**Kick-off: servo motor with holding brake, 1 kW**

Our machine-tool and packaging customers buy our drives but fit other firms' motors. We need our own AC servo motor, with holding brake and position encoder, as a catalogue component. Plan for 20,000 a year of this one size.

**Duty**
- 1 kW at 3000 rpm: 3.18 N m continuous, 9.54 N m peak, 5000 rpm maximum, from our 220 V drive.
- Hold at least 8 N m with the power off. 24 V is available.
- 20-bit position. The rotor angle must be known at switch-on, before the brake opens.
- 490 N across the middle of the shaft end and 98 N along it, either way. Bearings must last 20,000 h at 3000 rpm.

**Fits existing machines**
- Face with the pilot diameter and bolt circle of IEC FF115: 95 h7 pilot, 5 mm high; four M8 bolts on 115 mm; 100 mm square.
- Shaft 22 h6, ending 45 mm ahead of the face, 37 mm usable. Customers' couplings have 8 mm keyways and are drawn on by an M6 thread.
- Customers' cables end in plugs for size 20 shells, inserts 20-18 (power) and 20-29 (encoder).

**Room and surroundings**
- At most 215 mm behind the face, 110 mm above the shaft axis and 6 kg.
- IP65, with oil and coolant at the shaft.
- 40 °C air, bolted to a 400 × 400 × 20 mm aluminium plate.
- A depot must be able to change the encoder without opening the winding space.

**Cost**
Factory cost of 170 euros, everything included.

**Means**
We have winding, machining, grinding, press, welding and paint shops, and a tool room. Regular suppliers cover castings of all kinds, forgings, plastics, rubber, profiles, powder metal, springs, electronics, heat treatment and plating. New tooling is acceptable if the volume repays it.

---

## What the shaft asks for

1000 W at 314 rad/s is 3.18 N m; the peak is three times that. The side load sits 26.5 mm ahead of the mounting face. With bearing centres 10.5 and 134 mm behind it, the rear bearing sees 490 × 37 / 123.5 = 147 N and the front one 637 N.

## Brake, winding and encoder in one length

| Choice | Taken | Alternative | Why it loses |
|---|---|---|---|
| Housing | Aluminium tube between two shields | Deep cast can | 1° of draft over 123 mm makes the bore 4.3 mm wider at one end, a taper to be bored out where the stator must grip |
| Tube material | Aluminium, about 0.8 kg | Steel, same section | About 1.5 kg more takes the motor past 6 kg |
| Winding | 12 teeth, one coil each | Coils spanning several teeth | Coil ends cross, lengthen the motor and need inserting and lacing |
| Brake | Ahead of the rear bearing | Behind it | Span shrinks by 34 mm, the front load rises to 693 N, and lining dust lies beside the encoder |
| Encoder seat | Plastic plate | Metal shield | Stator and brake heat passes straight into it |

From the mounting face, the stator stack runs from 32.5 to 77.5 mm, the brake from 93 to 127, the rear bearing to 141 and the encoder cover to 192.5.

## Torque across a 0.5 mm gap

The stack is 90 sheets of 0.5 mm, with a 50 mm bore. Ten magnets on a ten-sided core, wrapped in glass tape to 49 mm, turn inside it. Rated torque means 3.18 / 0.0242 = 131 N at the magnets' surface, or 19 kPa over 48.4 × 45 mm.

Each tooth has 52 turns of 0.8 mm wire, in two paths a phase. At 7 A each wire carries 3.5 A, or 7 A/mm². I estimate 0.46 N m/A, with the peak at 22 A because the iron begins to saturate. At 5000 rpm that gives 0.46 × 524 / √3 = 139 V between phases, below the 220 V supply; the winding's inductive drop is still to be added.

At 5000 rpm a 14 g magnet pulls outward with about 86 N, or 0.16 MPa on its glue; the wrap is a second hold.

The core is pressed on the shaft, 0.015 mm tight at least. That gives about 24 MPa, and with friction of 0.1 over 26 × 46 mm some 115 N m against the 9.54 needed. The output key sees 9.54 / 0.011 = 867 N, about 15 MPa on its exposed side.

## Holding a steel stack in an aluminium tube

The tube carries the heat to the flange but grows faster than the stack. The fit is 0.065 to 0.195 mm tight. Aluminium gains about 0.001 mm per kelvin on steel at 90 mm, so the loosest pair lets go some 65 K above room temperature and a middling pair near 150 °C. A 3 mm key and a snap ring therefore hold the stack when the grip is gone; peak torque puts 212 N on the key, about 6 MPa. At 180 °C the tube opens by 0.33 mm, so the cold stator slides in.

Each shield has a 93 mm spigot, four M5 screws and a dowel. Peak torque on one 3 mm dowel alone would be 183 N, or 26 MPa. The tube has four 66 mm wide pads, whose edges hold the screws. Its corners are cut back, so a 13 mm M8 head clears the pads by 1.2 mm.

## Bearings and brake

The front bearing is a 6205, fixed; the rear is a 6204, floating against a 150 N wave spring. A 98 N inward push still leaves 52 N of preload. An outward pull makes 248 N on the front bearing: 0.56 × 637 + 1.9 × 248 = 830 N equivalent. With a 14 kN catalogue rating that is about 27,000 h at 3000 rpm.

The bought brake is 76 × 34 mm. Its springs press with 560 N on two faces at a 25.5 mm mean radius; with friction of 0.35 that holds 10 N m. It is released by 24 V at 0.8 A.

## Keeping the encoder cool and clean

The encoder is a bought closed unit, 20 bit, absolute within one turn and rated to 105 °C. A 1:10 taper centres it, and a leaf spring holds its case to the plastic plate. Sealed bearings keep brake dust away.

A lip seal faces the machine with its open side. Its track runs at 6.5 m/s at 5000 rpm. O-rings seal the spigots and both faces of the plastic plate; flat gaskets seal the power box and receptacles.

Phase leads run through a guide, over the brake's standing body and up through a rubber grommet, with the brake leads. In the box each lead, the earth's included, makes one 6.5 mm radius turn, about 40 mm of slack, so its pin can be clicked into the receptacle held above. The earth has its own screw on bare aluminium.

## Pieces and how they are made

The cost aim decides for shapes that come nearly finished from a tool, with cutting kept mainly to fits, seals and holes. The rotor core, for example, is sintered with its ten flats instead of milled from bar.

| Piece | Material | Process | What it asks of the shape |
|---|---|---|---|
| Front and rear shields, encoder cover, power box | Aluminium A380 | Die casting, machining, paint | Draft, cored walls, 0.5 mm stock on fits |
| Stator tube | Aluminium 6063-T6 | Extrusion, boring, broaching | One constant section |
| Barrier plate | PBT-GF30 | Injection moulding | Draft, pressed-in inserts |
| Tooth insulators, lead guide | PBT-GF30 V0 | Injection moulding | Thin, even walls |
| Laminations | M400-50A | Progressive stamping, phosphate | One flat outline |
| Rotor core | Sintered steel | Pressing, ground bore | Straight sides |
| Shaft | Steel C45 | Turning, milling, hardening, grinding | Steps falling from one collar |
| Bearing retainer | Steel DC01 | Stamping, zinc | Flat ring |
| Grommet; box gasket | NBR | Moulding; die cutting | Lead holes; flat sheet |
| Coil board | FR4 | Four-layer board | Joins 24 coil ends |
| Shaft cap | LDPE | Injection moulding | 0.5° draft |
| Label | PET | Die cutting | Flat |

Bearings, seals, magnets, brake, brake hub, encoder, receptacles and fasteners are bought.

## Building it and opening it again

1. Wind the stator, fit board and guide, varnish, and shrink the tube on.
2. Build rotor, brake, rear bearing and rear shield on the bench, and slide them in from behind. The 49 mm rotor passes the 50 mm bore.
3. Press on the front shield with its bearing, by the inner ring, and fit the circlip.
4. Fit grommet, earth, box and power receptacle.
5. Fit plate and encoder, store its zero with the rotor held by direct current, and close the cover.
6. Press in the oil seal and add key and cap.

For service, three screws free the cover, and its leads let it lift 50 mm to reach the plug. The plate stays on. The wound stator is changed whole.

## Check against the brief

- **Power, torque, 5000 rpm, 220 V:** to be tested; sized for 7 A rated and 22 A peak.
- **Holding 8 N m:** met, 10 N m.
- **20 bit, angle at switch-on:** met.
- **Shaft loads, 20,000 h:** met by calculation, 27,000 h, with 490 N × 29.5 mm bending the 23.9 mm circlip groove at only 11 MPa; grease life is to be tested.
- **Flange, shaft and plugs:** met: 95 h7 × 5 mm pilot, four 9 mm holes on 115 mm, 100 mm square; 22 h6 × 37 mm, 8 mm key, M6; inserts 20-18 and 20-29.
- **215 mm behind the face:** met, 192.5 mm.
- **110 mm above the axis:** met, 95.6 mm at the power receptacle.
- **6 kg:** met; the specified mass is 4.7 kg, though adding up the pieces gives nearer 5.3 kg, so the specification must be corrected.
- **IP65:** to be tested, with oil and coolant at the shaft.
- **Continuous duty at 40 °C:** to be tested. I expect about 89 °C at the tube, 106 °C in the winding and 91 °C at the encoder.
- **Encoder change:** access met; the 1:10 taper locks itself and the model has no jacking thread yet, so the encoder's shaft needs one. Drawing the unit off its taper is to be tried, and the depot must store the new unit's zero.
- **20,000 a year:** not shown. The processes are tooled for it, but shop hours for 240,000 coils and 1.8 million sheets must be worked out.
- **170 euros:** not costed; bought prices and shop times must be added up before release. Near-finished castings, the extrusion, the sintered core and one coil per tooth serve it.

Weak spots: the loosest stator fit runs out at about the expected tube temperature and then relies on key and ring, which stays open until the stack's lower limit of 0.065 mm is raised. There is no winding sensor, so the drive must model the heat; that ours does is to be confirmed, or a sensor added. The rear housing screws clamp only 3.5 mm of shield and the retainer screws 2 mm, so both have ribbed lock washers.

design.py (build123d, millimetres) builds the pieces and their assembly, and ends with product, the parts list, where each made piece names the folder of its shop programs. Its other words: bodies: what moves as one, the first standing still; joins: how the copies of a body hold; joints: a tree, each at 0 in the pose drawn; flexible: thin and springy; cables: drawn only; order: each copy with the way it comes from, and how far; show: about six seconds of the product at work; stands: false if it is held, hung or bolted down; mounted: what a wall, door or bench holds; in_place: wound, tied or threaded where it sits; carries: the load of its use; yearly: how many are made in a year; spec: the ratings, loads, sizes and flows of such a product; drives: what moves each axis; tools: tool points with their payload; tolerances: datums, sizes and fits that matter, by piece. Part 1 of 3:

FILE: design.py
"""AC servo motor, 1 kW at 3000 rpm, with holding brake and 20-bit encoder.

Pieces on the motor's axis have it as their Z, pointing to the rear, with Y up.
A station is a distance behind the mounting face.
"""

from math import cos, dist, radians, sin, tan

from build123d import *


# Stations
SHAFT_END = -45
SHAFT_SHOULDER = -8
TUBE_FRONT = 14
TUBE_REAR = 137
SHIELD_REAR = 146
COVER_FRONT = 149.5
MOTOR_END = 192.5
BOX_AT = 117
ENCODER_RECEPTACLE_AT = 173
LABEL_AT = 81

FRAME = 100
FRAME_CORNER = 8
FLANGE = 11.5
PILOT_D, PILOT_H = 95, 5
PILOT_TURNED = PILOT_D - 0.02
PILOT_RIM_D = 88
BOLT_CIRCLE, BOLT_HOLE = 115, 9
BOLT_ANGLES = (45, 135, 225, 315)

# Housing
PAD_WIDTH, PAD_CORNER = 66, 4
WAIST_D, WAIST_FILLET = 99, 2
GROOVE_WIDTH, GROOVE_FIRST, GROOVE_PITCH = 3, 9.5, 5.5
GROOVE_DEPTHS = (2, 3, 4)
TUBE_LENGTH = TUBE_REAR - TUBE_FRONT
TIE_CIRCLE = 106.5
TIE_ANGLES = (31.5, 121.5, 211.5, 301.5)
TIE_NOTCH = 10
TIE_SEAT_FRONT, TIE_SEAT_REAR = 6, 3.5
TIE_THREAD, TIE_DRILL = 14, 17
TIE_WASHER = (5.3, 9, 0.6)  # under the rear screws: bore, outside, thickness
DOWEL_D, DOWEL_LENGTH, DOWEL_CIRCLE, DOWEL_ANGLE = 3, 10, 104, 58.5  # in the middle of an ear
DOWEL_IN_TUBE, DOWEL_SEAT, DOWEL_HOLE, DOWEL_HOLE_DEPTH = 6, DOWEL_D - 0.02, DOWEL_D + 0.1, 5
SPIGOT_BORE, STATOR_SEAT, REAR_BORE = 93, 90, 89
SPIGOT_H, SPIGOT_PLAY, SPIGOT_ROOM_D = 6, 0.02, 88.2
CORD, RING_GROOVE_W, RING_GROOVE_DEPTH, RING_GROOVE_AT = 1.5, 2, 1.15, 2
LEAD_HOLE_D, LEAD_HOLE_AT, GROMMET_SEAT_D, GROMMET_SEAT = 20, 112, 22, 2
GROMMET_H, GROMMET_GRIP, GROMMET_BEAD, GROMMET_WALL = 6.7, 0.3, 0.5, 1.4
PHASE_LEAD_D, BRAKE_LEAD_D, LEAD_GRIP = 1.8, 1.4, 0.3  # the grommet's holes are so much smaller than the leads
PHASE_WAYS = {"U": (-5, -1), "V": (0, -1), "W": (5, -1)}  # through the grommet
BRAKE_WAYS_AT = 5
BRAKE_WAYS = {"G": (1.5, BRAKE_WAYS_AT), "H": (-1.5, BRAKE_WAYS_AT)}
EARTH_AT = 128
DRAFT, CORE_DRAFT = 1, 2
STOCK = 0.5  # left on castings for machining
LEAD_IN = 0.5

# Threads: pitch, tap drill, clearance hole
PITCH = {3: 0.5, 4: 0.7, 5: 0.8, 6: 1}
TAP_DRILL = {3: 2.5, 4: 3.3, 5: 4.2, 6: 5}
CLEARANCE = {3: 3.4, 4: 4.5, 5: 5.5}

# Fits: lower and upper deviation from the nominal size
SHAFT_FIT, PILOT_FIT = (-0.013, 0), (-0.035, 0)  # h6, h7
JOURNAL_FIT, REAR_SEAT_FIT = (0.002, 0.011), (0, 0.025)  # k5, H7
SPIGOT_FIT, SPIGOT_BORE_FIT = (-0.022, 0), (0, 0.035)  # h6, H7
STATOR_SEAT_FIT, STATOR_FIT = (-0.035, 0), (0.065, 0.16)  # M7, and the stack that is shrunk into it
CORE_SEAT_FIT, CORE_BORE_FIT = (0.028, 0.041), (0, 0.013)  # r6, H6: this press fit carries the torque

# Front shield
SEAL_BOSS_D, SEAL_BOSS_H = 48, 7
SEAL = (25, 40, 7)  # DIN 3760 lip seal
FACE_RING_D, FACE_RECESS_D, FACE_RECESS = 62, 77, 1.2
FRONT_BEARING = (25, 52, 15)  # 6205
FRONT_BEARING_AT = 3
FRONT_BEARING_END = FRONT_BEARING_AT + FRONT_BEARING[2]
FRONT_HUB_END = FRONT_BEARING_END - 0.2  # the outer ring stands proud, so that the retainer clamps it
FRONT_HUB_D, FRONT_THROAT_D = 59, 36
FRONT_RIBS, RIB = 6, 2.4
EAR_CORES = [(DOWEL_D - 0.2, DOWEL_CIRCLE, DOWEL_ANGLE), *[(3.2, 98.6, angle) for angle in (22, 52.5, 66)]]  # diameter, circle, angle
EAR_CORE_DEPTH = 9
RETAINER_CIRCLE, RETAINER_ANGLES = 61, (90, 210, 330)
RETAINER_BOSS_D, RETAINER_THREAD, RETAINER_DRILL, RETAINER_CORE = 9, 10, 11.5, 8
FACE_HOLE_D = 3.6
RETAINER_D, RETAINER_BORE, RETAINER_T = 74, 44, 2
RETAINER_WASHER = (4.3, 7, 0.5)  # bore, outside, thickness

# Rear shield; its own Z starts at the joint with the tube
SHIELD_T = SHIELD_REAR - TUBE_REAR
REAR_BEARING = (20, 47, 14)  # 6204
REAR_BEARING_AT, REAR_SEAT_D = 127, REAR_BEARING[1] + 0.02
WAVE_SPRING = (40, 46, 2)  # bore, outside, fitted height
REAR_POCKET_END = REAR_BEARING_AT + REAR_BEARING[2] + WAVE_SPRING[2]
REAR_HUB_D, REAR_ROOM_D, REAR_THROAT_D = 54, 74.6, 28
REAR_WEB, BRAKE_LIP_D, BRAKE_LIP_H, REAR_MOAT = 4, 81.6, 2, 4.5
REAR_SLOT_W, REAR_SLOT_DEPTH, REAR_SLOT_ARC = 3.4, 7, 107

# Barrier plate and encoder cover; the cover's own Z starts at its flange
PLATE_T = COVER_FRONT - SHIELD_REAR
PLATE_RING_BORE = 77  # of its O-rings
PLATE_PILOT_H, PLATE_PILOT_T = 2.5, 2
PLATE_BORE, PLATE_COLLAR_H = 19.2, 2
PLATE_CIRCLE, PLATE_ANGLES, PLATE_BOSS_D, PLATE_THREAD, PLATE_DRILL = 56, (90, 210, 330), 7, 8, 10
COVER_LENGTH = MOTOR_END - COVER_FRONT
COVER_FLANGE_D, COVER_FLANGE_T = 94, 3.5
COVER_STEP_D, COVER_STEP_H = 79, 8.5
COVER_D, COVER_WALL = 66, 2.5
COVER_MOUTH_D, COVER_POCKET = 73, 5
COVER_CIRCLE, COVER_ANGLES = 87, (30, 150, 270)
COVER_THREAD, COVER_DRILL = 6, 7.5
FINS, FIN_PITCH, FIN_H, FIN_TIP, FIN_ROOT, FIN_FILLET = 21, 13.5, 2.3, 1, 2.6, 2
PEDESTAL_W, PEDESTAL_TOP, PEDESTAL_CORNER = 38, 49, 3

# Receptacles, MIL-DTL-5015 style 3102, shell size 20: 1 1/4-18 UNEF barrel, 38.1 flange, holes 29.36 apart
RECEPTACLE_D, RECEPTACLE_H = 31.75, 19
BARREL_PITCH, BARREL_DEPTH, BARREL_TURNS = 25.4 / 18, 0.75, 10
RECEPTACLE_FLANGE, RECEPTACLE_T, RECEPTACLE_HOLES = 38.1, 2.5, 29.36
RECEPTACLE_BORE, RECEPTACLE_TAIL_D, RECEPTACLE_TAIL = 27.5, 28, 7
INSERT_TOP, POWER_PIN_TOP, ENCODER_PIN_TOP = 6, 17.5, 15
CRIMP_END, SOLDER_CUP = 0.5, 4  # how far the power and the encoder contacts stand out behind the insert
POWER_PIN_D, POWER_PIN_CIRCLE = 2.4, 16
ENCODER_PIN_D, ENCODER_PIN_CIRCLES = 1.6, (19, 9.5)
GASKET_T, GASKET_FITTED = 1, 0.8
THROAT, THROAT_BOSS_D = 32, 8  # the opening under a receptacle
RECEPTACLE_THREAD, RECEPTACLE_DRILL = 8, 10

# Power box
BOX_W, BOX_L, BOX_H, BOX_CORNER = 41, 40, 23.5, 3
BOX_FOOT_W, BOX_FOOT_T = 55, 3.8
BOX_CHANNEL, BOX_GASKET_W, BOX_GASKET_CORNER = 39, 38.2, 1.5
BOX_SCREWS_X, BOX_SCREWS_Y = 45, 24
BOX_FLUTE_D = 6.6
BOX_WEDGE_W, BOX_WEDGE_H = 12, 8
BOX_THREAD, BOX_DRILL = 7, 8.5
BOX_SEAT_DEPTH, BOX_SEAT_PLAY = 0.2, 0.3  # milled and left bare for the earth
BOX_SEAT = FRAME / 2 - BOX_SEAT_DEPTH
BOX_TOP = BOX_SEAT + BOX_H
BOX_WASHER, EARTH_WASHER = (3.2, 6, 0.4), (4.3, 8, 0.5)  # DIN 6798 A: bore, outside, thickness
TERMINAL_T, TERMINAL_ROOT, TERMINAL_BARREL, TERMINAL_BARREL_D = 0.8, 4.5, 4.5, 3
LABEL_W, LABEL_L, LABEL_T = 51, 27, 0.2

SHAFT_D = 22
KEY_W, KEY_H, KEY_L, KEYWAY_DEPTH, KEYWAY_L = 8, 7, 28, 4, 32
KEYWAY_W = KEY_W - 0.02  # P9
END_THREAD = 20
KEY_ANGLE = 130

# Shaft cap
CAP_LENGTH, CAP_WALL, CAP_FLANGE_D, CAP_CREST, CAP_DRAFT = 46.5, 1, 42.5, 17, 0.5
CAP_SQUEEZE = 0.2  # a side, at the shaft's tip; it grips the last 23 mm

# Stator: 12 slots, 52 turns on each tooth, two paths a phase; 0.46 N m/A and 0.23 ohm a phase
TEETH, SHEETS, SHEET_T = 12, 90, 0.5
STACK = SHEETS * SHEET_T
STACK_FRONT = 32.5
STACK_REAR = STACK_FRONT + STACK
STATOR_D, STATOR_BORE = STATOR_SEAT + 0.09, 50  # shrunk into an M7 seat, it grips at rated load; key and ring hold it beyond that
STATOR_RELIEF = 1  # groove at the step of the tube's bore
TOOTH_W, SHOE_BACK, SLOT_FLOOR, SLOT_MOUTH = 7, 26.5, 40, 2.4
TOOTH_ANGLES = [90 + (k + 0.5) * 360 / TEETH for k in range(TEETH)]
STATOR_KEY_W, STATOR_KEY_L, STATOR_KEY_FLOOR, STATOR_KEY_ANGLE = 3, 36, 43.2, TOOTH_ANGLES[6]
STATOR_KEY_NOSE = 5  # ahead of the stack, so that it is in the keyway before the seat grips
STATOR_NOTCH_W, STATOR_KEYWAY_W, STATOR_KEYWAY_TO = STATOR_KEY_W - 0.03, STATOR_KEY_W + 0.02, STATOR_KEY_FLOOR + STATOR_KEY_W + 0.1
STATOR_RING_D, STATOR_RING_T, STATOR_RING_GROOVE = 91.6, 2, 3  # the groove has room for the stack's films, bond lines and scatter
STATOR_RING_AT = STACK_FRONT - STATOR_RING_GROOVE
LINER_T, LINER_CUFF = 0.25, 3  # the cuff stands out at each end of the stack
INSULATOR_WALL, INSULATOR_EDGE, INSULATOR_H, INSULATOR_PLAY = 1.2, 0.8, 9.5, 0.05
INSULATOR_CAP = LINER_CUFF + INSULATOR_EDGE
INSULATOR_INNER_W, INSULATOR_OUTER_W = 11.8, 18.2
WIRE_D, TURNS, COIL_BUILD = 0.8, 52, (2, 5)  # thickness at the shoe and at the yoke; the winding needle passes between the coils
COIL_INNER, COIL_OUTER, COIL_CORE_W = SHOE_BACK + LINER_T, SLOT_FLOOR - LINER_T, TOOTH_W + 2 * LINER_T
COIL_START, COIL_FINISH = 36, 30.5  # radii at which a coil's ends rise
BOARD_T = 1.6
COIL_BOARD_D, COIL_BOARD_BORE, COIL_BOARD_AT = 86, 53, STACK_REAR + INSULATOR_H
COIL_HOLE, LEAD_PAD_HOLE, LEAD_PAD_CIRCLE = 1.1, 1.75, 82
LEAD_PAD_ANGLES = {"U": 81, "V": 90, "W": 99}

# Lead guide; its own Z starts at the back of the coil board
GUIDE_AT = COIL_BOARD_AT + BOARD_T
GUIDE_WALL, GUIDE_LID, GUIDE_ROOM, GUIDE_SKIRT, GUIDE_PLAY = 1.1, 1.5, 1.8, 3.6, 0.1
GUIDE_TUBE_BORE, GUIDE_LENGTH = PHASE_LEAD_D + 0.25, 12.5

# Rotor: 10 poles
POLES, CORE_FLATS, CORE_BORE = 10, 41, 26
CORE_FRONT, CORE_REAR = STACK_FRONT - 1, STACK_REAR + 1
MAGNET_W, MAGNET_D, GLUE, WRAP_D = 12, 48.4, 0.05, 49
COLLAR_D, HUB_BORE, NECK_D = 31, 25, 18
HUB_KEY_L, HUB_KEY_AT, HUB_KEYWAY = 18, 90, 3.3
CLIP_T, CLIP_GROOVE_D, CLIP_GROOVE_W = 1.2, 23.9, 1.3  # DIN 471, 25 shaft

# Holding brake; its own Z starts at its front. The springs press with 560 N, the magnet pulls with 850
BRAKE_D, BRAKE_LENGTH, BRAKE_BORE = 76, 34, 34
BRAKE_FRONT = REAR_BEARING_AT - BRAKE_LENGTH
BRAKE_PLATE_T, BRAKE_DISC_T, BRAKE_ARMATURE_T, BRAKE_GAP = 3, 5, 5, 0.2
BRAKE_ARMATURE_END = BRAKE_PLATE_T + BRAKE_DISC_T + BRAKE_ARMATURE_T
BRAKE_BODY_FRONT = BRAKE_ARMATURE_END + BRAKE_GAP
BRAKE_DISC_D, BRAKE_PLATE_BORE, ARMATURE_RECESS = 60, 42, 1.5
BRAKE_COIL = (45, 57, 15)  # bore, outside, depth
BRAKE_SPRINGS, BRAKE_SPRING_CIRCLE, BRAKE_SPRING_D, BRAKE_SPRING_WIRE, BRAKE_SPRING_L = 6, 67, 6, 1.2, 12
BRAKE_POST_CIRCLE, BRAKE_POST_D, BRAKE_POST_ANGLES = 67, 6, (30, 150, 270)
BRAKE_CIRCLE, BRAKE_ANGLES, BRAKE_THREAD = 64, (30, 150, 270), 8
BRAKE_HUB_L = BRAKE_FRONT + BRAKE_PLATE_T + BRAKE_DISC_T - CORE_REAR
SPLINE_TEETH, SPLINE_ROOT_D, SPLINE_TIP_D, SPLINE_L, SPLINE_LEAD_IN = 18, 36, 40, 10, 1
BRAKE_LEAD_HOLE, BRAKE_LEAD_AT = 6, LEAD_HOLE_AT + BRAKE_WAYS_AT
REAR_CLIP_AT = CORE_REAR + BRAKE_HUB_L + 0.2  # room for the scatter of core and hub

# Encoder: a closed unit on its own bearings, with a 9 mm 1:10 taper bore and a leaf-spring mount; its own Z starts at its front
TAPER_D, TAPER, TAPER_AT = 9, 1 / 10, 152
STUB_FRONT, STUB_END, STUB_THREAD = 150, 162, 9
ENCODER_D, ENCODER_L, ENCODER_AT = 35, 24.5, 153.5
ENCODER_SHAFT_D, ENCODER_SCREW_AT = 12, 166
MOUNT_CIRCLE, MOUNT_ANGLES, MOUNT_T, MOUNT_W = 46, (0, 180), 0.3, 8
MOUNT_RIM, MOUNT_FILLET = 2, 1
MOUNT_AT = ENCODER_AT - MOUNT_T
MOUNT_BOSS_D, MOUNT_INSERT_D, MOUNT_INSERT_L = 8, 4, 4
SOCKET_AT, SOCKET_SUNK, SOCKET_PINS, SOCKET_PITCH = -12, 4, 5, 2  # JST PH
SOCKET = (11.9, 4.5, 6)
PLUG_TOP = 8

UP = (Align.CENTER, Align.CENTER, Align.MIN)
DOWN = (Align.CENTER, Align.CENTER, Align.MAX)


def lean(depth, angle=DRAFT):
    return depth * tan(radians(angle))


def polar(radius, angle):
    return radius * cos(radians(angle)), radius * sin(radians(angle))


def on_circle(diameter, angles, z=0):
    return [(*polar(diameter / 2, a), z) for a in angles]


def corners(width, length):
    return [(x * width / 2, y * length / 2) for x, y in ((1, 1), (-1, 1), (-1, -1), (1, -1))]


def top_plane(height, z):
    """A level plane above the axis of a piece that lies along Z."""
    return Plane(origin=(0, height, z), x_dir=(1, 0, 0), z_dir=(0, 1, 0))


def half_section(*points):
    """The outline to revolve about Z, through points (r, z) or (r, z, corner radius)."""
    with BuildSketch(Plane.XZ) as section:
        Polygon(*[p[:2] for p in points], align=None)
        for r, z, radius in (p for p in points if len(p) == 3):
            fillet(section.vertices().sort_by_distance((r, z, 0))[0], radius)
    return section.sketch


def drafted(sketch, amount, angle=DRAFT):
    """An extrusion that narrows by its draft angle, or widens if that is negative."""
    solids = []
    for face in sketch.faces():
        way = face.normal_at() * (1 if amount > 0 else -1)
        prism = Solid.extrude(face, way * abs(amount))
        walls = [f for f in prism.faces() if abs(f.normal_at().dot(way)) < 0.5]
        solids.append(prism.draft(walls, Plane(face.center(), z_dir=way), angle))
    return solids


def ring(bore, outside, height, edge=0):
    """A plain ring standing on the XY plane, its edges chamfered."""
    with BuildPart() as part:
        with BuildSketch():
            Circle(outside / 2)
            Circle(bore / 2, mode=Mode.SUBTRACT)
        extrude(amount=height)
        if edge:
            chamfer(part.edges().filter_by(GeomType.CIRCLE), edge)
    return part.part


def tapped_hole(size, thread, drilled):
    """A tapped hole down from each active location."""
    Cylinder(size / 2, thread, align=DOWN, mode=Mode.SUBTRACT)
    Cylinder(TAP_DRILL[size] / 2, drilled, align=DOWN, mode=Mode.SUBTRACT)


def housing_outline(z=0, inset=0):
    """Four pads on a round waist; the corners stay free for the mounting bolts."""
    with BuildSketch(Plane.XY.offset(z)) as outline:
        for angle in (0, 90):
            RectangleRounded(FRAME - 2 * inset, PAD_WIDTH - 2 * inset, PAD_CORNER - inset, rotation=angle)
        Circle(WAIST_D / 2 - inset)
        fillet([v for v in outline.vertices() if abs(Vector(v).length - WAIST_D / 2 + inset) < 0.01], WAIST_FILLET + inset)
    return outline.sketch


def spigot_profile(face, way):
    """From a shield's joint face over its O-ring groove to the tip of the spigot."""
    r, root = (SPIGOT_BORE - SPIGOT_PLAY) / 2, SPIGOT_BORE / 2 - RING_GROOVE_DEPTH
    steps = [(r, 0), (r, RING_GROOVE_AT), (root, RING_GROOVE_AT), (root, RING_GROOVE_AT + RING_GROOVE_W),
             (r, RING_GROOVE_AT + RING_GROOVE_W), (r, SPIGOT_H - LEAD_IN), (r - LEAD_IN, SPIGOT_H)]
    return [(radius, face + way * z) for radius, z in steps]


def tie_notches(z, round_the_corner=False):
    """Room for the heads of the housing screws, open to the outside."""
    x, y = polar(TIE_CIRCLE / 2, TIE_ANGLES[0])
    with BuildSketch(Plane.XY.offset(z)) as notches:
        with PolarLocations(0, len(TIE_ANGLES)):
            with Locations((x - TIE_NOTCH / 2, y - TIE_NOTCH / 2)):
                RectangleRounded(2 * TIE_NOTCH, TIE_NOTCH * (2 if round_the_corner else 1), TIE_NOTCH / 2 - 0.1, align=Align.MIN)
    return notches.sketch


def boss_cores(z, turn, d):
    """The die's pins in the retainer's bosses."""
    with BuildPart() as pins:
        with Locations(*[Location(p, (turn, 0, 0)) for p in on_circle(RETAINER_CIRCLE, RETAINER_ANGLES, z)]):
            Cone(d / 2, d / 2 - lean(RETAINER_CORE, CORE_DRAFT), RETAINER_CORE, align=UP)
    return pins.part


def front_shield_casting():
    spigot_end, hub_end = TUBE_FRONT + SPIGOT_H + STOCK, FRONT_HUB_END + STOCK
    face, floor = -PILOT_H + 0.3, -PILOT_H + 0.3 + FACE_RECESS
    with BuildPart() as casting:
        # Flange, and the neck that meets the tube
        with BuildSketch(Plane.XY.offset(-STOCK)):
            RectangleRounded(FRAME, FRAME, FRAME_CORNER)
        extrude(amount=FLANGE + STOCK, taper=DRAFT)
        add(drafted(housing_outline(FLANGE, inset=0.3), TUBE_FRONT - FLANGE + STOCK))
        # Pilot with its stepped face and seal boss; spigot
        revolve(half_section(
            (0, -SEAL_BOSS_H), (SEAL_BOSS_D / 2, -SEAL_BOSS_H, 1), (SEAL_BOSS_D / 2 + 1.5, face, 1),
            (FACE_RING_D / 2 - 0.5, face), (FACE_RING_D / 2 + 0.5, floor), (FACE_RECESS_D / 2 - 0.5, floor), (FACE_RECESS_D / 2 + 0.5, face),
            (PILOT_RIM_D / 2 - 0.3, face), (PILOT_RIM_D / 2 + 0.5, -PILOT_H - STOCK), (PILOT_D / 2 + STOCK - 0.2, -PILOT_H - STOCK),
            (PILOT_D / 2 + STOCK, -STOCK), (SPIGOT_BORE / 2 + STOCK, -STOCK), (SPIGOT_BORE / 2 + STOCK, TUBE_FRONT + STOCK),
            (SPIGOT_BORE / 2 + STOCK - 0.2, spigot_end), (FRONT_HUB_D / 2 + 5, spigot_end), (FRONT_HUB_D / 2 + 5, hub_end), (0, hub_end)), Axis.Z)
        # Cored room between bearing hub and spigot
        revolve(half_section(
            (FRONT_HUB_D / 2 - lean(2, CORE_DRAFT), spigot_end), (FRONT_HUB_D / 2 + lean(hub_end, CORE_DRAFT), 0, 1.5),
            (SPIGOT_ROOM_D / 2 - lean(spigot_end, CORE_DRAFT), 0, 1.5), (SPIGOT_ROOM_D / 2, spigot_end)), Axis.Z, mode=Mode.SUBTRACT)
        # Ribs, and bosses for the retainer's screws
        with BuildSketch(Plane.XY.offset(FLANGE), mode=Mode.PRIVATE) as ribs:
            with PolarLocations((FRONT_HUB_D + SPIGOT_ROOM_D) / 4, FRONT_RIBS, RETAINER_ANGLES[0]):
                Rectangle((SPIGOT_ROOM_D - FRONT_HUB_D) / 2 + 2, RIB)
        add(drafted(ribs.sketch, -FLANGE - 0.4, -CORE_DRAFT))
        with Locations(*on_circle(RETAINER_CIRCLE, RETAINER_ANGLES, hub_end)):
            Cone(RETAINER_BOSS_D / 2 + lean(hub_end + 0.4, CORE_DRAFT), RETAINER_BOSS_D / 2, hub_end + 0.4, align=DOWN)
        # Cored bores for seal and bearing
        seal, bearing, throat = SEAL[1] / 2 - STOCK, FRONT_BEARING[1] / 2 - STOCK, FRONT_THROAT_D / 2 - STOCK
        revolve(half_section(
            (0, -SEAL_BOSS_H), (seal + 0.2, -SEAL_BOSS_H), (seal - 0.1, -STOCK, 0.8), (throat, -STOCK), (throat + 0.1, FRONT_BEARING_AT + STOCK),
            (bearing - 0.3, FRONT_BEARING_AT + STOCK, 0.8), (bearing + 0.25, hub_end), (0, hub_end)), Axis.Z, mode=Mode.SUBTRACT)
        # Cored screw holes, and blind ones that thin the ears
        with Locations(*on_circle(TIE_CIRCLE, TIE_ANGLES, TUBE_FRONT + STOCK)):
            Cone(CLEARANCE[5] / 2 - 0.6, CLEARANCE[5] / 2 - 0.2, TUBE_FRONT + STOCK - TIE_SEAT_FRONT, align=DOWN, mode=Mode.SUBTRACT)
        for core, circle, angle in EAR_CORES:
            with Locations((0, 0, TUBE_FRONT + STOCK)), PolarLocations(circle / 2, len(TIE_ANGLES), angle):
                Cone(core / 2 - lean(EAR_CORE_DEPTH, CORE_DRAFT), core / 2, EAR_CORE_DEPTH, align=DOWN, mode=Mode.SUBTRACT)
        # The three holes in the face, and leads for the screws behind them; a wall between keeps the motor sealed
        add([boss_cores(-PILOT_H, 0, FACE_HOLE_D), boss_cores(hub_end, 180, TAP_DRILL[4] - 0.2)], mode=Mode.SUBTRACT)
        # Bolt holes cast to size, and notches for the housing screws
        with Locations(*on_circle(BOLT_CIRCLE, BOLT_ANGLES, FLANGE)):
            Cone(BOLT_HOLE / 2, BOLT_HOLE / 2 + lean(FLANGE + STOCK, CORE_DRAFT), FLANGE + STOCK, align=DOWN, mode=Mode.SUBTRACT)
        add(drafted(tie_notches(TIE_SEAT_FRONT), -TIE_SEAT_FRONT - STOCK, -CORE_DRAFT), mode=Mode.SUBTRACT)
    return casting.part


def make_front_shield():
    seal, bearing, throat, pilot = SEAL[1] / 2, FRONT_BEARING[1] / 2, FRONT_THROAT_D / 2, PILOT_TURNED / 2
    with BuildPart() as shield:
        add(front_shield_casting())
        # Mounting face and pilot
        revolve(half_section(
            (FRAME, 0), (pilot, 0), (pilot, LEAD_IN - PILOT_H), (pilot - LEAD_IN, -PILOT_H), (PILOT_RIM_D / 2 - 1, -PILOT_H),
            (PILOT_RIM_D / 2 - 1, -SEAL_BOSS_H), (FRAME, -SEAL_BOSS_H)), Axis.Z, mode=Mode.SUBTRACT)
        # Joint face, spigot and hub face
        revolve(half_section(
            (FRAME, TUBE_FRONT), *spigot_profile(TUBE_FRONT, 1), (SPIGOT_ROOM_D / 2 - 2, TUBE_FRONT + SPIGOT_H),
            (SPIGOT_ROOM_D / 2 - 2, FRONT_HUB_END), (0, FRONT_HUB_END), (0, 30), (FRAME, 30)), Axis.Z, mode=Mode.SUBTRACT)
        # Seats for the lip seal and the bearing
        revolve(half_section(
            (0, -SEAL_BOSS_H), (seal + LEAD_IN, -SEAL_BOSS_H), (seal, LEAD_IN - SEAL_BOSS_H), (seal, 0), (throat, 0), (throat, FRONT_BEARING_AT),
            (bearing, FRONT_BEARING_AT), (bearing, FRONT_HUB_END - LEAD_IN), (bearing + LEAD_IN, FRONT_HUB_END), (0, FRONT_HUB_END)), Axis.Z, mode=Mode.SUBTRACT)
        with Locations(*on_circle(TIE_CIRCLE, TIE_ANGLES)):
            Hole(CLEARANCE[5] / 2)
        with Locations(*on_circle(RETAINER_CIRCLE, RETAINER_ANGLES, FRONT_HUB_END)):
            tapped_hole(4, RETAINER_THREAD, RETAINER_DRILL)
        with Locations(*on_circle(DOWEL_CIRCLE, [DOWEL_ANGLE], TUBE_FRONT)):
            Hole(DOWEL_HOLE / 2, DOWEL_HOLE_DEPTH)
    return shield.part


def tube_section():
    with BuildSketch() as section:
        add(housing_outline())
        for k, depth in enumerate(GROOVE_DEPTHS):
            with Locations(*corners(FRAME, 2 * (GROOVE_FIRST + k * GROOVE_PITCH))):
                RectangleRounded(2 * depth, GROOVE_WIDTH, 0.5, mode=Mode.SUBTRACT)
    return section.sketch


def make_stator_tube():
    spigot, seat, rear, shoulder = SPIGOT_BORE / 2, STATOR_SEAT / 2, REAR_BORE / 2, STACK_REAR - TUBE_FRONT
    with BuildPart() as tube:
        extrude(tube_section(), amount=TUBE_LENGTH)
        # A cone leads the stator in, and it stops against the step in the bore
        revolve(half_section(
            (0, 0), (spigot + LEAD_IN, 0), (spigot, 1), (spigot, SPIGOT_H + 0.5), (seat, SPIGOT_H + 4), (seat, shoulder - STATOR_RELIEF),
            (seat + 0.3, shoulder - STATOR_RELIEF), (seat + 0.3, shoulder), (rear, shoulder), (rear, TUBE_LENGTH - SPIGOT_H - 0.2),
            (spigot, TUBE_LENGTH - SPIGOT_H - 0.2), (spigot, TUBE_LENGTH - 1), (spigot + LEAD_IN, TUBE_LENGTH), (0, TUBE_LENGTH)), Axis.Z, mode=Mode.SUBTRACT)
        # Groove for the stator's ring, and its keyway, which runs out inside both O-ring seats
        with Locations((0, 0, STATOR_RING_AT - TUBE_FRONT)):
            Cylinder(STATOR_RING_D / 2, STATOR_RING_GROOVE, align=UP, mode=Mode.SUBTRACT)
        with PolarLocations(0, 1, STATOR_KEY_ANGLE):
            Box(STATOR_KEYWAY_TO, STATOR_KEYWAY_W, TUBE_LENGTH, align=(Align.MIN, Align.CENTER, Align.MIN), mode=Mode.SUBTRACT)
        for z, turn in ((0, 180), (TUBE_LENGTH, 0)):
            with Locations(*[Location(p, (turn, 0, 0)) for p in on_circle(TIE_CIRCLE, TIE_ANGLES, z)]):
                tapped_hole(5, TIE_THREAD, TIE_DRILL)
            with Locations(*on_circle(DOWEL_CIRCLE, [DOWEL_ANGLE], z)):
                Hole(DOWEL_SEAT / 2, DOWEL_IN_TUBE + 1)
        # Under the box: a bare seat for it and the earth terminal, open to the rear; its screws, the way for the leads and the earth screw
        with BuildSketch(top_plane(BOX_SEAT, BOX_AT - TUBE_FRONT + BOX_CORNER)):
            RectangleRounded(BOX_FOOT_W + 2 * BOX_SEAT_PLAY, BOX_L + 2 * (BOX_SEAT_PLAY + BOX_CORNER), BOX_CORNER)
        extrude(amount=BOX_SEAT_DEPTH, mode=Mode.SUBTRACT)
        with Locations(top_plane(BOX_SEAT, BOX_AT - TUBE_FRONT)):
            with Locations(*corners(BOX_SCREWS_X, BOX_SCREWS_Y)):
                tapped_hole(3, BOX_THREAD, BOX_DRILL)
        with Locations(top_plane(BOX_SEAT, LEAD_HOLE_AT - TUBE_FRONT)):
            CounterBoreHole(LEAD_HOLE_D / 2, GROMMET_SEAT_D / 2, GROMMET_SEAT, 10)
        with Locations(top_plane(BOX_SEAT, EARTH_AT - TUBE_FRONT)):
            tapped_hole(4, 10, 10)
    return tube.part


def rear_shield_pocket():
    """Cored from behind round the bearing hub; it takes the heads of the brake's screws and leaves air under the barrier plate."""
    with BuildSketch(Plane.XY.offset(SHIELD_T + STOCK)) as pocket:
        Circle(REAR_ROOM_D / 2)
        Circle(REAR_HUB_D / 2, mode=Mode.SUBTRACT)
        with PolarLocations(PLATE_CIRCLE / 2, len(PLATE_ANGLES), PLATE_ANGLES[0]):
            Circle(PLATE_BOSS_D / 2, mode=Mode.SUBTRACT)
        fillet([v for v in pocket.vertices() if abs(Vector(v).length - REAR_HUB_D / 2) < 0.01 and abs(v.Y) > 0.01], 2)
    with BuildPart() as core:
        add(drafted(pocket.sketch, REAR_BEARING_AT + REAR_WEB - SHIELD_REAR - STOCK, CORE_DRAFT))
        fillet(core.faces().sort_by(Axis.Z)[0].edges(), 0.8)
    return core.part


def rear_shield_slots():
    """They thin the rim between the cover's screws, outside the O-ring and under the barrier plate."""
    with BuildSketch(Plane.XY.offset(SHIELD_T + STOCK)) as slots:
        for angle in COVER_ANGLES:
            with BuildLine(mode=Mode.PRIVATE):
                arc = CenterArc((0, 0), COVER_CIRCLE / 2, angle + (360 / len(COVER_ANGLES) - REAR_SLOT_ARC) / 2, REAR_SLOT_ARC)
            SlotArc(arc, REAR_SLOT_W)
    with BuildPart() as cores:
        add(drafted(slots.sketch, -REAR_SLOT_DEPTH - STOCK, 2 * CORE_DRAFT))
        fillet(cores.edges().group_by(Axis.Z)[0], 0.8)
    return cores.part


def rear_shield_casting():
    web, pocket, back = REAR_BEARING_AT - TUBE_REAR - STOCK, REAR_POCKET_END - TUBE_REAR - STOCK, SHIELD_T + STOCK
    spigot, bearing, throat = SPIGOT_BORE / 2 + STOCK, REAR_BEARING[1] / 2 - STOCK, REAR_THROAT_D / 2 - STOCK
    lip, tip, moat, brake = web - BRAKE_LIP_H, -SPIGOT_H - STOCK, REAR_MOAT - SPIGOT_H, BRAKE_D / 2 - STOCK
    with BuildPart() as casting:
        add(drafted(housing_outline(-STOCK), SHIELD_T + STOCK))
        add(drafted(tie_notches(TIE_SEAT_REAR, round_the_corner=True), SHIELD_T, -CORE_DRAFT), mode=Mode.SUBTRACT)
        # Brake carrier and spigot, with a cored moat between them
        revolve(half_section(
            (0, lip), (BRAKE_LIP_D / 2, lip), (BRAKE_LIP_D / 2 + lean(moat - lip, CORE_DRAFT), moat, 0.8), (SPIGOT_ROOM_D / 2 - lean(moat - tip, 2 * CORE_DRAFT), moat, 0.8),
            (SPIGOT_ROOM_D / 2, tip), (spigot - 0.2, tip), (spigot, -STOCK), (0, -STOCK)), Axis.Z)
        # Seat of the barrier plate
        with Locations((0, 0, SHIELD_T)):
            Cone(COVER_FLANGE_D / 2 + STOCK, COVER_FLANGE_D / 2, STOCK, align=UP)
        # Cored seats for the brake and the bearing
        revolve(half_section(
            (0, lip), (brake + 0.1, lip), (brake, web, 0.8), (bearing + 0.25, web), (bearing - 0.3, pocket, 0.8),
            (throat + 0.2, pocket), (throat - 0.1, back), (0, back)), Axis.Z, mode=Mode.SUBTRACT)
        add([rear_shield_pocket(), rear_shield_slots()], mode=Mode.SUBTRACT)
    return casting.part


def rear_shield_bores():
    """From the lip that centres the brake, over the bearing's seat, to the throat that centres the barrier plate."""
    web, pocket = REAR_BEARING_AT - TUBE_REAR, REAR_POCKET_END - TUBE_REAR
    brake, bearing, throat = BRAKE_D / 2 + 0.03, REAR_SEAT_D / 2, REAR_THROAT_D / 2
    return [(brake + LEAD_IN, web - BRAKE_LIP_H), (brake, web - BRAKE_LIP_H + LEAD_IN), (brake, web), (bearing + LEAD_IN, web), (bearing, web + LEAD_IN),
            (bearing, pocket), (throat, pocket), (throat, SHIELD_T + 1)]


def make_rear_shield():
    lip, land = REAR_BEARING_AT - TUBE_REAR - BRAKE_LIP_H, (BRAKE_LIP_D + SPIGOT_ROOM_D) / 4
    with BuildPart() as shield:
        add(rear_shield_casting())
        # Joint face and spigot; seats for brake and bearing
        revolve(half_section(
            (FRAME, 0), *spigot_profile(0, -1), (land, -SPIGOT_H), (land, lip), *rear_shield_bores(),
            (0, SHIELD_T + 1), (0, lip - 1), (FRAME, lip - 1)), Axis.Z, mode=Mode.SUBTRACT)
        # Rear face
        split(bisect_by=Plane.XY.offset(SHIELD_T), keep=Keep.BOTTOM)
        with Locations((0, 0, SHIELD_T)):
            Cone(REAR_THROAT_D / 2, REAR_THROAT_D / 2 + LEAD_IN, LEAD_IN, align=DOWN, mode=Mode.SUBTRACT)
        with Locations(*on_circle(TIE_CIRCLE, TIE_ANGLES)):
            Hole(CLEARANCE[5] / 2)
        with Locations(*on_circle(DOWEL_CIRCLE, [DOWEL_ANGLE])):
            Hole(DOWEL_HOLE / 2, DOWEL_HOLE_DEPTH)
        with Locations(*on_circle(BRAKE_CIRCLE, BRAKE_ANGLES)):
            Hole(CLEARANCE[4] / 2)
        with Locations(*on_circle(COVER_CIRCLE, COVER_ANGLES, SHIELD_T)):
            tapped_hole(3, COVER_THREAD, COVER_DRILL)
        with Locations(*on_circle(PLATE_CIRCLE, PLATE_ANGLES, SHIELD_T)):
            tapped_hole(3, PLATE_THREAD, PLATE_DRILL)
    return shield.part


def make_barrier_plate():
    """Carries the encoder and keeps the heat of stator and brake from it; an O-ring lies in each face."""
    bore, rim, pilot, collar = PLATE_BORE / 2, COVER_FLANGE_D / 2, COVER_MOUTH_D / 2 - 0.1, REAR_THROAT_D / 2 - 0.1
    inner, boss = PLATE_RING_BORE / 2 + (CORD - RING_GROOVE_W) / 2, MOUNT_AT - COVER_FRONT
    with BuildPart() as plate:
        # A collar centres it in the rear shield, and a rim centres the cover on it
        revolve(half_section(
            (bore + LEAD_IN, 0), (collar - PLATE_PILOT_T - 0.1, 0), (collar - PLATE_PILOT_T, -PLATE_COLLAR_H), (collar - LEAD_IN, -PLATE_COLLAR_H),
            (collar - lean(PLATE_COLLAR_H), LEAD_IN - PLATE_COLLAR_H), (collar, 0),
            (rim, 0), (rim - lean(PLATE_T), PLATE_T), (pilot, PLATE_T), (pilot - lean(2), PLATE_T + PLATE_PILOT_H - LEAD_IN),
            (pilot - LEAD_IN, PLATE_T + PLATE_PILOT_H), (pilot - PLATE_PILOT_T, PLATE_T + PLATE_PILOT_H), (pilot - PLATE_PILOT_T - 0.1, PLATE_T, 0.5),
            (bore + lean(3), PLATE_T), (bore, LEAD_IN)), Axis.Z)
        for z in (0, PLATE_T - RING_GROOVE_DEPTH):
            with BuildSketch(Plane.XY.offset(z)):
                Circle(inner + RING_GROOVE_W)
                Circle(inner, mode=Mode.SUBTRACT)
            extrude(amount=RING_GROOVE_DEPTH, mode=Mode.SUBTRACT)
        # Bosses for the encoder's mount
        with Locations(*on_circle(MOUNT_CIRCLE, MOUNT_ANGLES, PLATE_T + boss)):
            Cone(MOUNT_BOSS_D / 2 + lean(boss), MOUNT_BOSS_D / 2, boss, align=DOWN)
            Cylinder(MOUNT_INSERT_D / 2, MOUNT_INSERT_L + 1.5, align=DOWN, mode=Mode.SUBTRACT)
        with Locations(*on_circle(COVER_CIRCLE, COVER_ANGLES), *on_circle(PLATE_CIRCLE, PLATE_ANGLES)):
            Hole(CLEARANCE[3] / 2)
    return plate.part


def throat_outline(plane):
    """The opening under a receptacle, with a boss for a screw in each corner."""
    with BuildSketch(plane) as throat:
        Rectangle(THROAT, THROAT)
        with Locations(*corners(RECEPTACLE_HOLES + 4, RECEPTACLE_HOLES + 4)):
            RectangleRounded(THROAT_BOSS_D + 4, THROAT_BOSS_D + 4, THROAT_BOSS_D / 2, mode=Mode.SUBTRACT)
        fillet([v for v in throat.vertices() if max(abs(v.X), abs(v.Y)) > THROAT / 2 - 0.01], 1.2)
    return throat.sketch


def cover_room():
    """What the die's main core forms."""
    inner, end, step = COVER_D / 2 - COVER_WALL, COVER_LENGTH - COVER_WALL, COVER_STEP_H - COVER_WALL - 0.5
    with BuildPart() as room:
        revolve(half_section(
            (0, -STOCK), (COVER_MOUTH_D / 2 - 0.3, -STOCK), (COVER_MOUTH_D / 2 - STOCK, step, 1), (inner + lean(end - step, 1.5), step, 1),
            (inner, end, 1.5), (0, end)), Axis.Z)
    return room.part


def cover_throat():
    """What the die's slide forms."""
    with BuildPart() as throat:
        add(drafted(throat_outline(top_plane(PEDESTAL_TOP + STOCK, ENCODER_RECEPTACLE_AT - COVER_FRONT)), -25, 1.5))
    return throat.part


def cover_pocket():
    """Thins the pedestal's front wall, outside the O-ring."""
    with BuildSketch(Plane.XY.offset(-STOCK)) as pocket:
        with Locations((0, PEDESTAL_TOP - COVER_WALL)):
            Rectangle(PEDESTAL_W - 2 * COVER_WALL, 15, align=(Align.CENTER, Align.MAX))
        Circle(PLATE_RING_BORE / 2 + 3.5, mode=Mode.SUBTRACT)
        fillet(pocket.vertices(), 1)
    return drafted(pocket.sketch, COVER_POCKET + STOCK, CORE_DRAFT)[0]


def cover_casting():
    r, side = COVER_D / 2, PEDESTAL_W / 2
    with BuildPart() as casting:
        revolve(half_section(
            (0, -STOCK), (COVER_FLANGE_D / 2, -STOCK), (COVER_FLANGE_D / 2 - lean(4, CORE_DRAFT), COVER_FLANGE_T), (COVER_STEP_D / 2 + 0.2, COVER_FLANGE_T, 0.8),
            (COVER_STEP_D / 2, COVER_STEP_H, 1), (0, COVER_STEP_H)), Axis.Z)
        # Barrel, with cooling fins evenly spaced from the bottom round to the pedestal
        with BuildSketch(Plane.XY.offset(COVER_LENGTH), mode=Mode.PRIVATE) as barrel:
            Circle(r)
            with PolarLocations(r, FINS, 270 - FIN_PITCH * (FINS - 1) / 2, FIN_PITCH * FINS):
                Polygon((-0.3, -FIN_ROOT / 2), (FIN_H, -FIN_TIP / 2), (FIN_H, FIN_TIP / 2), (-0.3, FIN_ROOT / 2), align=None)
            fillet([v for v in barrel.vertices() if Vector(v).length < r + 0.01 and abs(v.Y) > 0.01], FIN_FILLET)
        add(drafted(barrel.sketch, COVER_STEP_H - COVER_LENGTH, -DRAFT))
        # Pedestal for the receptacle
        with BuildSketch(top_plane(PEDESTAL_TOP + STOCK, 0)) as pedestal:
            root = side + lean(COVER_LENGTH)
            Polygon((-root, STOCK), (-side, -COVER_LENGTH), (side, -COVER_LENGTH), (root, STOCK), align=None)
            fillet(pedestal.vertices().group_by(Axis.Y)[0], PEDESTAL_CORNER)
        extrude(amount=-PEDESTAL_TOP + 20)
        add(cover_room(), mode=Mode.SUBTRACT)
        add(cover_throat(), mode=Mode.SUBTRACT)
        add(cover_pocket(), mode=Mode.SUBTRACT)
    return casting.part


def make_encoder_cover():
    mouth = COVER_MOUTH_D / 2
    with BuildPart() as cover:
        add(cover_casting())
        # Sealing face and the bore that centres the cover
        revolve(half_section(
            (FRAME, 0), (mouth + LEAD_IN, 0), (mouth, LEAD_IN), (mouth, PLATE_PILOT_H + 1), (0, PLATE_PILOT_H + 1), (0, -1), (FRAME, -1)), Axis.Z, mode=Mode.SUBTRACT)
        with Locations(*on_circle(COVER_CIRCLE, COVER_ANGLES)):
            Hole(CLEARANCE[3] / 2)
        with Locations(top_plane(PEDESTAL_TOP, ENCODER_RECEPTACLE_AT - COVER_FRONT)):
            Box(FRAME, FRAME, STOCK, align=UP, mode=Mode.SUBTRACT)
            with Locations(*corners(RECEPTACLE_HOLES, RECEPTACLE_HOLES)):
                tapped_hole(3, RECEPTACLE_THREAD, RECEPTACLE_DRILL)
    return cover.part


def box_channel_core():
    """What the die leaves of the gasket's channel."""
    with BuildPart() as core:
        with Locations((0, 0, -STOCK)):
            Box(BOX_CHANNEL - 2 * STOCK, BOX_L + 2, GASKET_FITTED, align=UP)
    return core.part


def box_casting():
    """Z is up, Y along the motor."""
    with BuildPart() as casting:
        with BuildSketch(Plane.XY.offset(BOX_FOOT_T)):
            RectangleRounded(BOX_W, BOX_L - 2 * lean(BOX_FOOT_T + STOCK, CORE_DRAFT), BOX_CORNER)
        extrude(amount=BOX_H - BOX_FOOT_T + STOCK, taper=CORE_DRAFT)
        # Flutes let the key reach the foot's screws
        with Locations(*[(x, y, BOX_FOOT_T) for x, y in corners(BOX_SCREWS_X, BOX_SCREWS_Y)]):
            Cone(BOX_FLUTE_D / 2, BOX_FLUTE_D / 2 + lean(BOX_H, CORE_DRAFT), BOX_H, align=UP, mode=Mode.SUBTRACT)
        with BuildSketch(Plane.XY.offset(-STOCK)):
            RectangleRounded(BOX_FOOT_W, BOX_L, BOX_CORNER)
        extrude(amount=BOX_FOOT_T + STOCK, taper=CORE_DRAFT)
        # A wedge between the screws stiffens each side of the foot
        with BuildSketch(Plane.XY.offset(BOX_FOOT_T)):
            Rectangle(BOX_FOOT_W - 5, BOX_WEDGE_W)
        with BuildSketch(Plane.XY.offset(BOX_FOOT_T + BOX_WEDGE_H)):
            Rectangle(BOX_W - 2, BOX_WEDGE_W - 1)
        loft()
        add(drafted(throat_outline(Plane.XY.offset(BOX_H + STOCK)), -BOX_H - 2 * STOCK, -CORE_DRAFT), mode=Mode.SUBTRACT)
        add(box_channel_core(), mode=Mode.SUBTRACT)
    return casting.part


def make_power_box():
    with BuildPart() as box:
        add(box_casting())
        split(bisect_by=Plane.XY, keep=Keep.TOP)
        split(bisect_by=Plane.XY.offset(BOX_H), keep=Keep.BOTTOM)
        # The bare soles bear on the tube's bare seat and earth the box; the channel between them sets the gasket's squeeze
        Box(BOX_CHANNEL, BOX_L + 2, GASKET_FITTED, align=UP, mode=Mode.SUBTRACT)
        with Locations(*corners(BOX_SCREWS_X, BOX_SCREWS_Y)):
            Hole(CLEARANCE[3] / 2)
        with Locations(*[(x, y, BOX_H) for x, y in corners(RECEPTACLE_HOLES, RECEPTACLE_HOLES)]):
            tapped_hole(3, RECEPTACLE_THREAD, RECEPTACLE_DRILL)
    return box.part


def make_box_gasket():
    with BuildPart() as gasket:
        with BuildSketch():
            RectangleRounded(BOX_GASKET_W, BOX_L, BOX_GASKET_CORNER)
            RectangleRounded(THROAT + 1, THROAT + 1, THROAT_BOSS_D / 2, mode=Mode.SUBTRACT)
        extrude(amount=GASKET_T)
    return gasket.part


def make_lead_grommet():
    """Grips each lead, so that the slack stays in the box. Z is up from the box's seat; a bead snaps under the wall."""
    flange, body = GROMMET_SEAT_D / 2 - 0.2, LEAD_HOLE_D / 2 + GROMMET_GRIP
    with BuildPart() as grommet:
        revolve(half_section(
            (0, 0), (flange, 0), (flange, -GROMMET_SEAT), (body, -GROMMET_SEAT), (body, 1.2 - GROMMET_H), (body + GROMMET_BEAD, 0.8 - GROMMET_H),
            (body - GROMMET_BEAD, -GROMMET_H), (body - GROMMET_WALL, -GROMMET_H), (body - GROMMET_WALL - 0.1, -GROMMET_SEAT, 0.8), (0, -GROMMET_SEAT)), Axis.Z)
        for ways, d in ((PHASE_WAYS, PHASE_LEAD_D), (BRAKE_WAYS, BRAKE_LEAD_D)):
            with Locations(*ways.values()):
                Hole((d - LEAD_GRIP) / 2)
    return grommet.part


# Contacts by their letters
POWER_CONTACTS = {"I": (0, 0), **{name: polar(POWER_PIN_CIRCLE / 2, -45 * k) for k, name in enumerate("ABCDEFGH")}}
ENCODER_CONTACTS = {"T": (0, 0), **{name: polar(ENCODER_PIN_CIRCLES[0] / 2, 90 - 360 / 11 * k) for k, name in enumerate("ABCDEFGHJKL")},
                    **{name: polar(ENCODER_PIN_CIRCLES[1] / 2, 18 - 72 * k) for k, name in enumerate("MNPRS")}}


def receptacle_flange():
    with BuildSketch() as flange:
        RectangleRounded(RECEPTACLE_FLANGE, RECEPTACLE_FLANGE, 4)
        with Locations(*corners(RECEPTACLE_HOLES, RECEPTACLE_HOLES)):
            Circle(1.6, mode=Mode.SUBTRACT)
    return flange.sketch

def receptacle(contacts, pin_d):
    """Shell and insert; Z is up from the underside of the flange."""
    r, top = RECEPTACLE_D / 2, RECEPTACLE_T + RECEPTACLE_H
    # The coupling thread is drawn as rings
    form = ((BARREL_DEPTH, 0), (0, 0.4), (0, 0.6))
    thread = [(r - depth, top - 2 - (BARREL_TURNS - k - part) * BARREL_PITCH) for k in range(BARREL_TURNS) for depth, part in form]
    with BuildPart() as shell:
        extrude(receptacle_flange(), amount=RECEPTACLE_T)
        revolve(half_section(
            (0, -RECEPTACLE_TAIL), (RECEPTACLE_TAIL_D / 2, -RECEPTACLE_TAIL), (RECEPTACLE_TAIL_D / 2, RECEPTACLE_T), (r - BARREL_DEPTH, RECEPTACLE_T),
            *thread, (r - 0.9, top - 2), (r - 0.9, top - 0.3), (r - 1.2, top), (RECEPTACLE_BORE / 2 + 0.4, top),
            (RECEPTACLE_BORE / 2, top - 0.4), (RECEPTACLE_BORE / 2, INSERT_TOP), (0, INSERT_TOP)), Axis.Z)
        # Polarising key
        with Locations((0, RECEPTACLE_BORE / 2, INSERT_TOP)):
            Box(2, 2, top - INSERT_TOP - 2, align=UP)
        with Locations(*contacts.values()):
            Hole(pin_d / 2)
    return shell.part


def make_power_receptacle():
    return receptacle(POWER_CONTACTS, POWER_PIN_D)


def make_encoder_receptacle():
    return receptacle(ENCODER_CONTACTS, ENCODER_PIN_D)


def contact(d, top, tail):
    """A pin with a round tip; its collar and its tail, which takes the lead, hold it in the insert."""
    with BuildPart() as pin:
        revolve(half_section(
            (0, -RECEPTACLE_TAIL - tail), (d / 2 + 0.4, -RECEPTACLE_TAIL - tail), (d / 2 + 0.4, -RECEPTACLE_TAIL), (d / 2, -RECEPTACLE_TAIL),
            (d / 2, INSERT_TOP), (d / 2 + 0.4, INSERT_TOP), (d / 2 + 0.4, INSERT_TOP + 0.5), (d / 2, INSERT_TOP + 0.5),
            (d / 2, top, d / 2 - 0.1), (0, top)), Axis.Z)
    return pin.part


def make_power_pin():
    return contact(POWER_PIN_D, POWER_PIN_TOP, CRIMP_END)


def make_encoder_pin():
    return contact(ENCODER_PIN_D, ENCODER_PIN_TOP, SOLDER_CUP)


def make_receptacle_gasket():
    with BuildPart() as gasket:
        extrude(receptacle_flange(), amount=GASKET_T)
        Hole(RECEPTACLE_TAIL_D / 2 + 0.2)
    return gasket.part


def make_label():
    with BuildPart() as label:
        with BuildSketch():
            RectangleRounded(LABEL_W, LABEL_L, 1)
        extrude(amount=LABEL_T)
    return label.part


def cap_form(wall):
    """The room for shaft and key, or with a wall the cap's outside. Z points away from the motor, the key lies on +X."""
    length, slack = CAP_LENGTH - CAP_WALL + wall, lean(SHAFT_SHOULDER - SHAFT_END, CAP_DRAFT)
    with BuildPart() as form:
        with BuildSketch(mode=Mode.PRIVATE) as keyhole:
            Circle(SHAFT_D / 2 - CAP_SQUEEZE + slack + wall)
            Rectangle(CAP_CREST - CAP_WALL + slack + wall, KEY_W + 2 * (slack + wall), align=(Align.MIN, Align.CENTER))
            fillet(keyhole.vertices().group_by(Axis.X)[-1], 0.6 + wall / 2)
        add(drafted(keyhole.sketch, length, CAP_DRAFT))
    return form.part


def make_shaft_cap():
    with BuildPart() as cap:
        add(cap_form(CAP_WALL))
        fillet(cap.faces().sort_by(Axis.Z)[-1].edges(), 0.5)
        Cylinder(CAP_FLANGE_D / 2, CAP_WALL, align=UP)
        add(cap_form(0), mode=Mode.SUBTRACT)
    return cap.part


def across_slot(points):
    """The same points on the next tooth's side of the slot, in reverse order."""
    c, s = polar(1, 360 / TEETH)
    return [(x * c + y * s, x * s - y * c) for x, y in reversed(points)]


def slot_middle(x):
    return x, x * tan(radians(180 / TEETH))


def slot_outline():
    """One slot of the stator, between the teeth at 0 and 30 degrees, from its mouth round to its mouth."""
    mouth = [(x, slot_middle(x)[1] - SLOT_MOUTH / 2 / cos(radians(180 / TEETH))) for x in (STATOR_BORE / 2 - 2.5, SHOE_BACK)]
    side = [*mouth, (SHOE_BACK, TOOTH_W / 2), (SLOT_FLOOR, TOOTH_W / 2)]
    return [*side, slot_middle(SLOT_FLOOR), *across_slot(side)]


def make_lamination():
    with BuildPart() as sheet:
        with BuildSketch():
            Circle(STATOR_D / 2)
            Circle(STATOR_BORE / 2, mode=Mode.SUBTRACT)
            with PolarLocations(0, TEETH):
                Polygon(*slot_outline(), align=None, mode=Mode.SUBTRACT)
            # Lines the sheets up, and takes the stator's key
            with Locations((STATOR_KEY_FLOOR, 0)):
                Rectangle(STATOR_KEY_W, STATOR_NOTCH_W, align=(Align.MIN, Align.CENTER), mode=Mode.SUBTRACT)
        extrude(amount=SHEET_T)
    return sheet.part


def coil_build(x):
    """A coil's thickness; it grows outward as the slot widens."""
    return COIL_BUILD[0] + (COIL_BUILD[1] - COIL_BUILD[0]) * (x - COIL_INNER) / (COIL_OUTER - COIL_INNER)


def make_slot_liner():
    """One strip lines the whole slot. After winding its ends are folded over the two coils, which parts them from the shoes and from each other."""
    flank, end = COIL_CORE_W / 2, COIL_OUTER - LINER_T
    side = [(SLOT_FLOOR, TOOTH_W / 2), (SHOE_BACK, TOOTH_W / 2), *[(x, flank + coil_build(x) + LINER_T) for x in (SHOE_BACK, end)],
            *[(x, flank + coil_build(x)) for x in (end, COIL_INNER)], (COIL_INNER, flank), (COIL_OUTER, flank)]
    with BuildPart() as liner:
        with BuildSketch():
            Polygon(*reversed([slot_middle(SLOT_FLOOR), *side, slot_middle(COIL_OUTER), *across_slot(side)]), align=None)
        extrude(amount=STACK + 2 * LINER_CUFF, dir=(0, 0, 1))
    return liner.part


def insulator_hollow():
    """What the mould's core leaves out under the insulator's cap."""
    with BuildSketch() as hollow:
        with Locations(((SHOE_BACK + SLOT_FLOOR) / 2, 0)):
            RectangleRounded(SLOT_FLOOR - SHOE_BACK, TOOTH_W - 2 * (INSULATOR_PLAY + INSULATOR_WALL), 0.5)
    return drafted(hollow.sketch, INSULATOR_CAP - INSULATOR_WALL)


def make_tooth_insulator():
    """The end of a bobbin. It stands on the tooth that lies along +X, between the cuffs of two slot liners."""
    inner, outer = SHOE_BACK - INSULATOR_PLAY - INSULATOR_WALL / 2, SLOT_FLOOR + INSULATOR_PLAY + INSULATOR_WALL / 2
    with BuildSketch() as cap:
        with Locations(((inner + outer) / 2, 0)):
            Rectangle(outer - inner, TOOTH_W - 2 * INSULATOR_PLAY)
    with BuildSketch() as flanges:
        for x, width in ((inner, INSULATOR_INNER_W), (outer, INSULATOR_OUTER_W)):
            with Locations((x, 0)):
                Rectangle(INSULATOR_WALL, width)
    with BuildPart() as insulator:
        add(drafted(cap.sketch, INSULATOR_CAP))
        fillet(insulator.edges().filter_by(Axis.X).group_by(Axis.Z)[-1], INSULATOR_EDGE)
        add(drafted(flanges.sketch, INSULATOR_H, 0.6))
        add(insulator_hollow(), mode=Mode.SUBTRACT)
    return insulator.part


def make_coil():
    """The winding as one body, Z from the front of the stack."""
    length = STACK + 2 * INSULATOR_CAP
    with BuildPart() as coil:
        for x, build in zip((COIL_INNER, COIL_OUTER), COIL_BUILD):
            with BuildSketch(Plane(origin=(x, 0, STACK / 2), x_dir=(0, 1, 0), z_dir=(1, 0, 0))):
                RectangleRounded(COIL_CORE_W + 2 * build, length + 2 * build, INSULATOR_EDGE + build)
        loft()
        with BuildSketch(Plane(origin=(COIL_INNER, 0, STACK / 2), x_dir=(0, 1, 0), z_dir=(1, 0, 0))):
            RectangleRounded(COIL_CORE_W, length, INSULATOR_EDGE)
        extrude(amount=COIL_OUTER - COIL_INNER, mode=Mode.SUBTRACT)
        # Start and finish rise through the coil board
        with Locations(*[(x, 0, STACK + INSULATOR_H + BOARD_T + 1) for x in (COIL_START, COIL_FINISH)]):
            Cylinder(WIRE_D / 2, INSULATOR_H + BOARD_T - INSULATOR_CAP, align=DOWN)
    return coil.part


def make_coil_board():
    with BuildPart() as board:
        add(ring(COIL_BOARD_BORE, COIL_BOARD_D, BOARD_T))
        with Locations(*on_circle(2 * COIL_START, TOOTH_ANGLES), *on_circle(2 * COIL_FINISH, TOOTH_ANGLES)):
            Hole(COIL_HOLE / 2)
        with Locations(*on_circle(LEAD_PAD_CIRCLE, LEAD_PAD_ANGLES.values())):
            Hole(LEAD_PAD_HOLE / 2)
    return board.part


def make_lead_guide():
    """Covers the coil board's joints and its edge. Three tubes carry the phase leads past the brake's disc."""
    bore, skirt, lid = COIL_BOARD_BORE / 2, COIL_BOARD_D / 2 + GUIDE_PLAY, GUIDE_ROOM + GUIDE_LID
    way, taper = GUIDE_TUBE_BORE / 2, lean(GUIDE_LENGTH - GUIDE_ROOM, 0.6)
    with BuildPart() as guide:
        revolve(half_section(
            (bore + lean(lid), 0), (bore + GUIDE_WALL, 0), (bore + GUIDE_WALL + lean(lid), GUIDE_ROOM, 0.4), (skirt, GUIDE_ROOM, 0.4),
            (skirt + lean(GUIDE_ROOM + GUIDE_SKIRT), -GUIDE_SKIRT), (skirt + GUIDE_WALL + lean(lid + GUIDE_SKIRT), -GUIDE_SKIRT),
            (skirt + GUIDE_WALL, lid, 0.6), (bore, lid)), Axis.Z)
        with Locations(*on_circle(LEAD_PAD_CIRCLE, LEAD_PAD_ANGLES.values(), GUIDE_LENGTH)):
            Cone(way + GUIDE_WALL + taper, way + GUIDE_WALL, GUIDE_LENGTH - lid, align=DOWN)
            Cone(way + taper, way, GUIDE_LENGTH - GUIDE_ROOM, align=DOWN, mode=Mode.SUBTRACT)
    return guide.part


def make_stator_ring():
    with BuildPart() as clip:
        add(ring(STATOR_RING_D - 2 * STATOR_RING_T, STATOR_RING_D, STATOR_RING_T))
        Box(STATOR_RING_D, 10, STATOR_RING_T, align=(Align.MIN, Align.CENTER, Align.MIN), mode=Mode.SUBTRACT)
    return clip.part


def taper_point(z):
    """The encoder's taper at a station, as (r, z)."""
    return (TAPER_D - (z - TAPER_AT) * TAPER) / 2, z
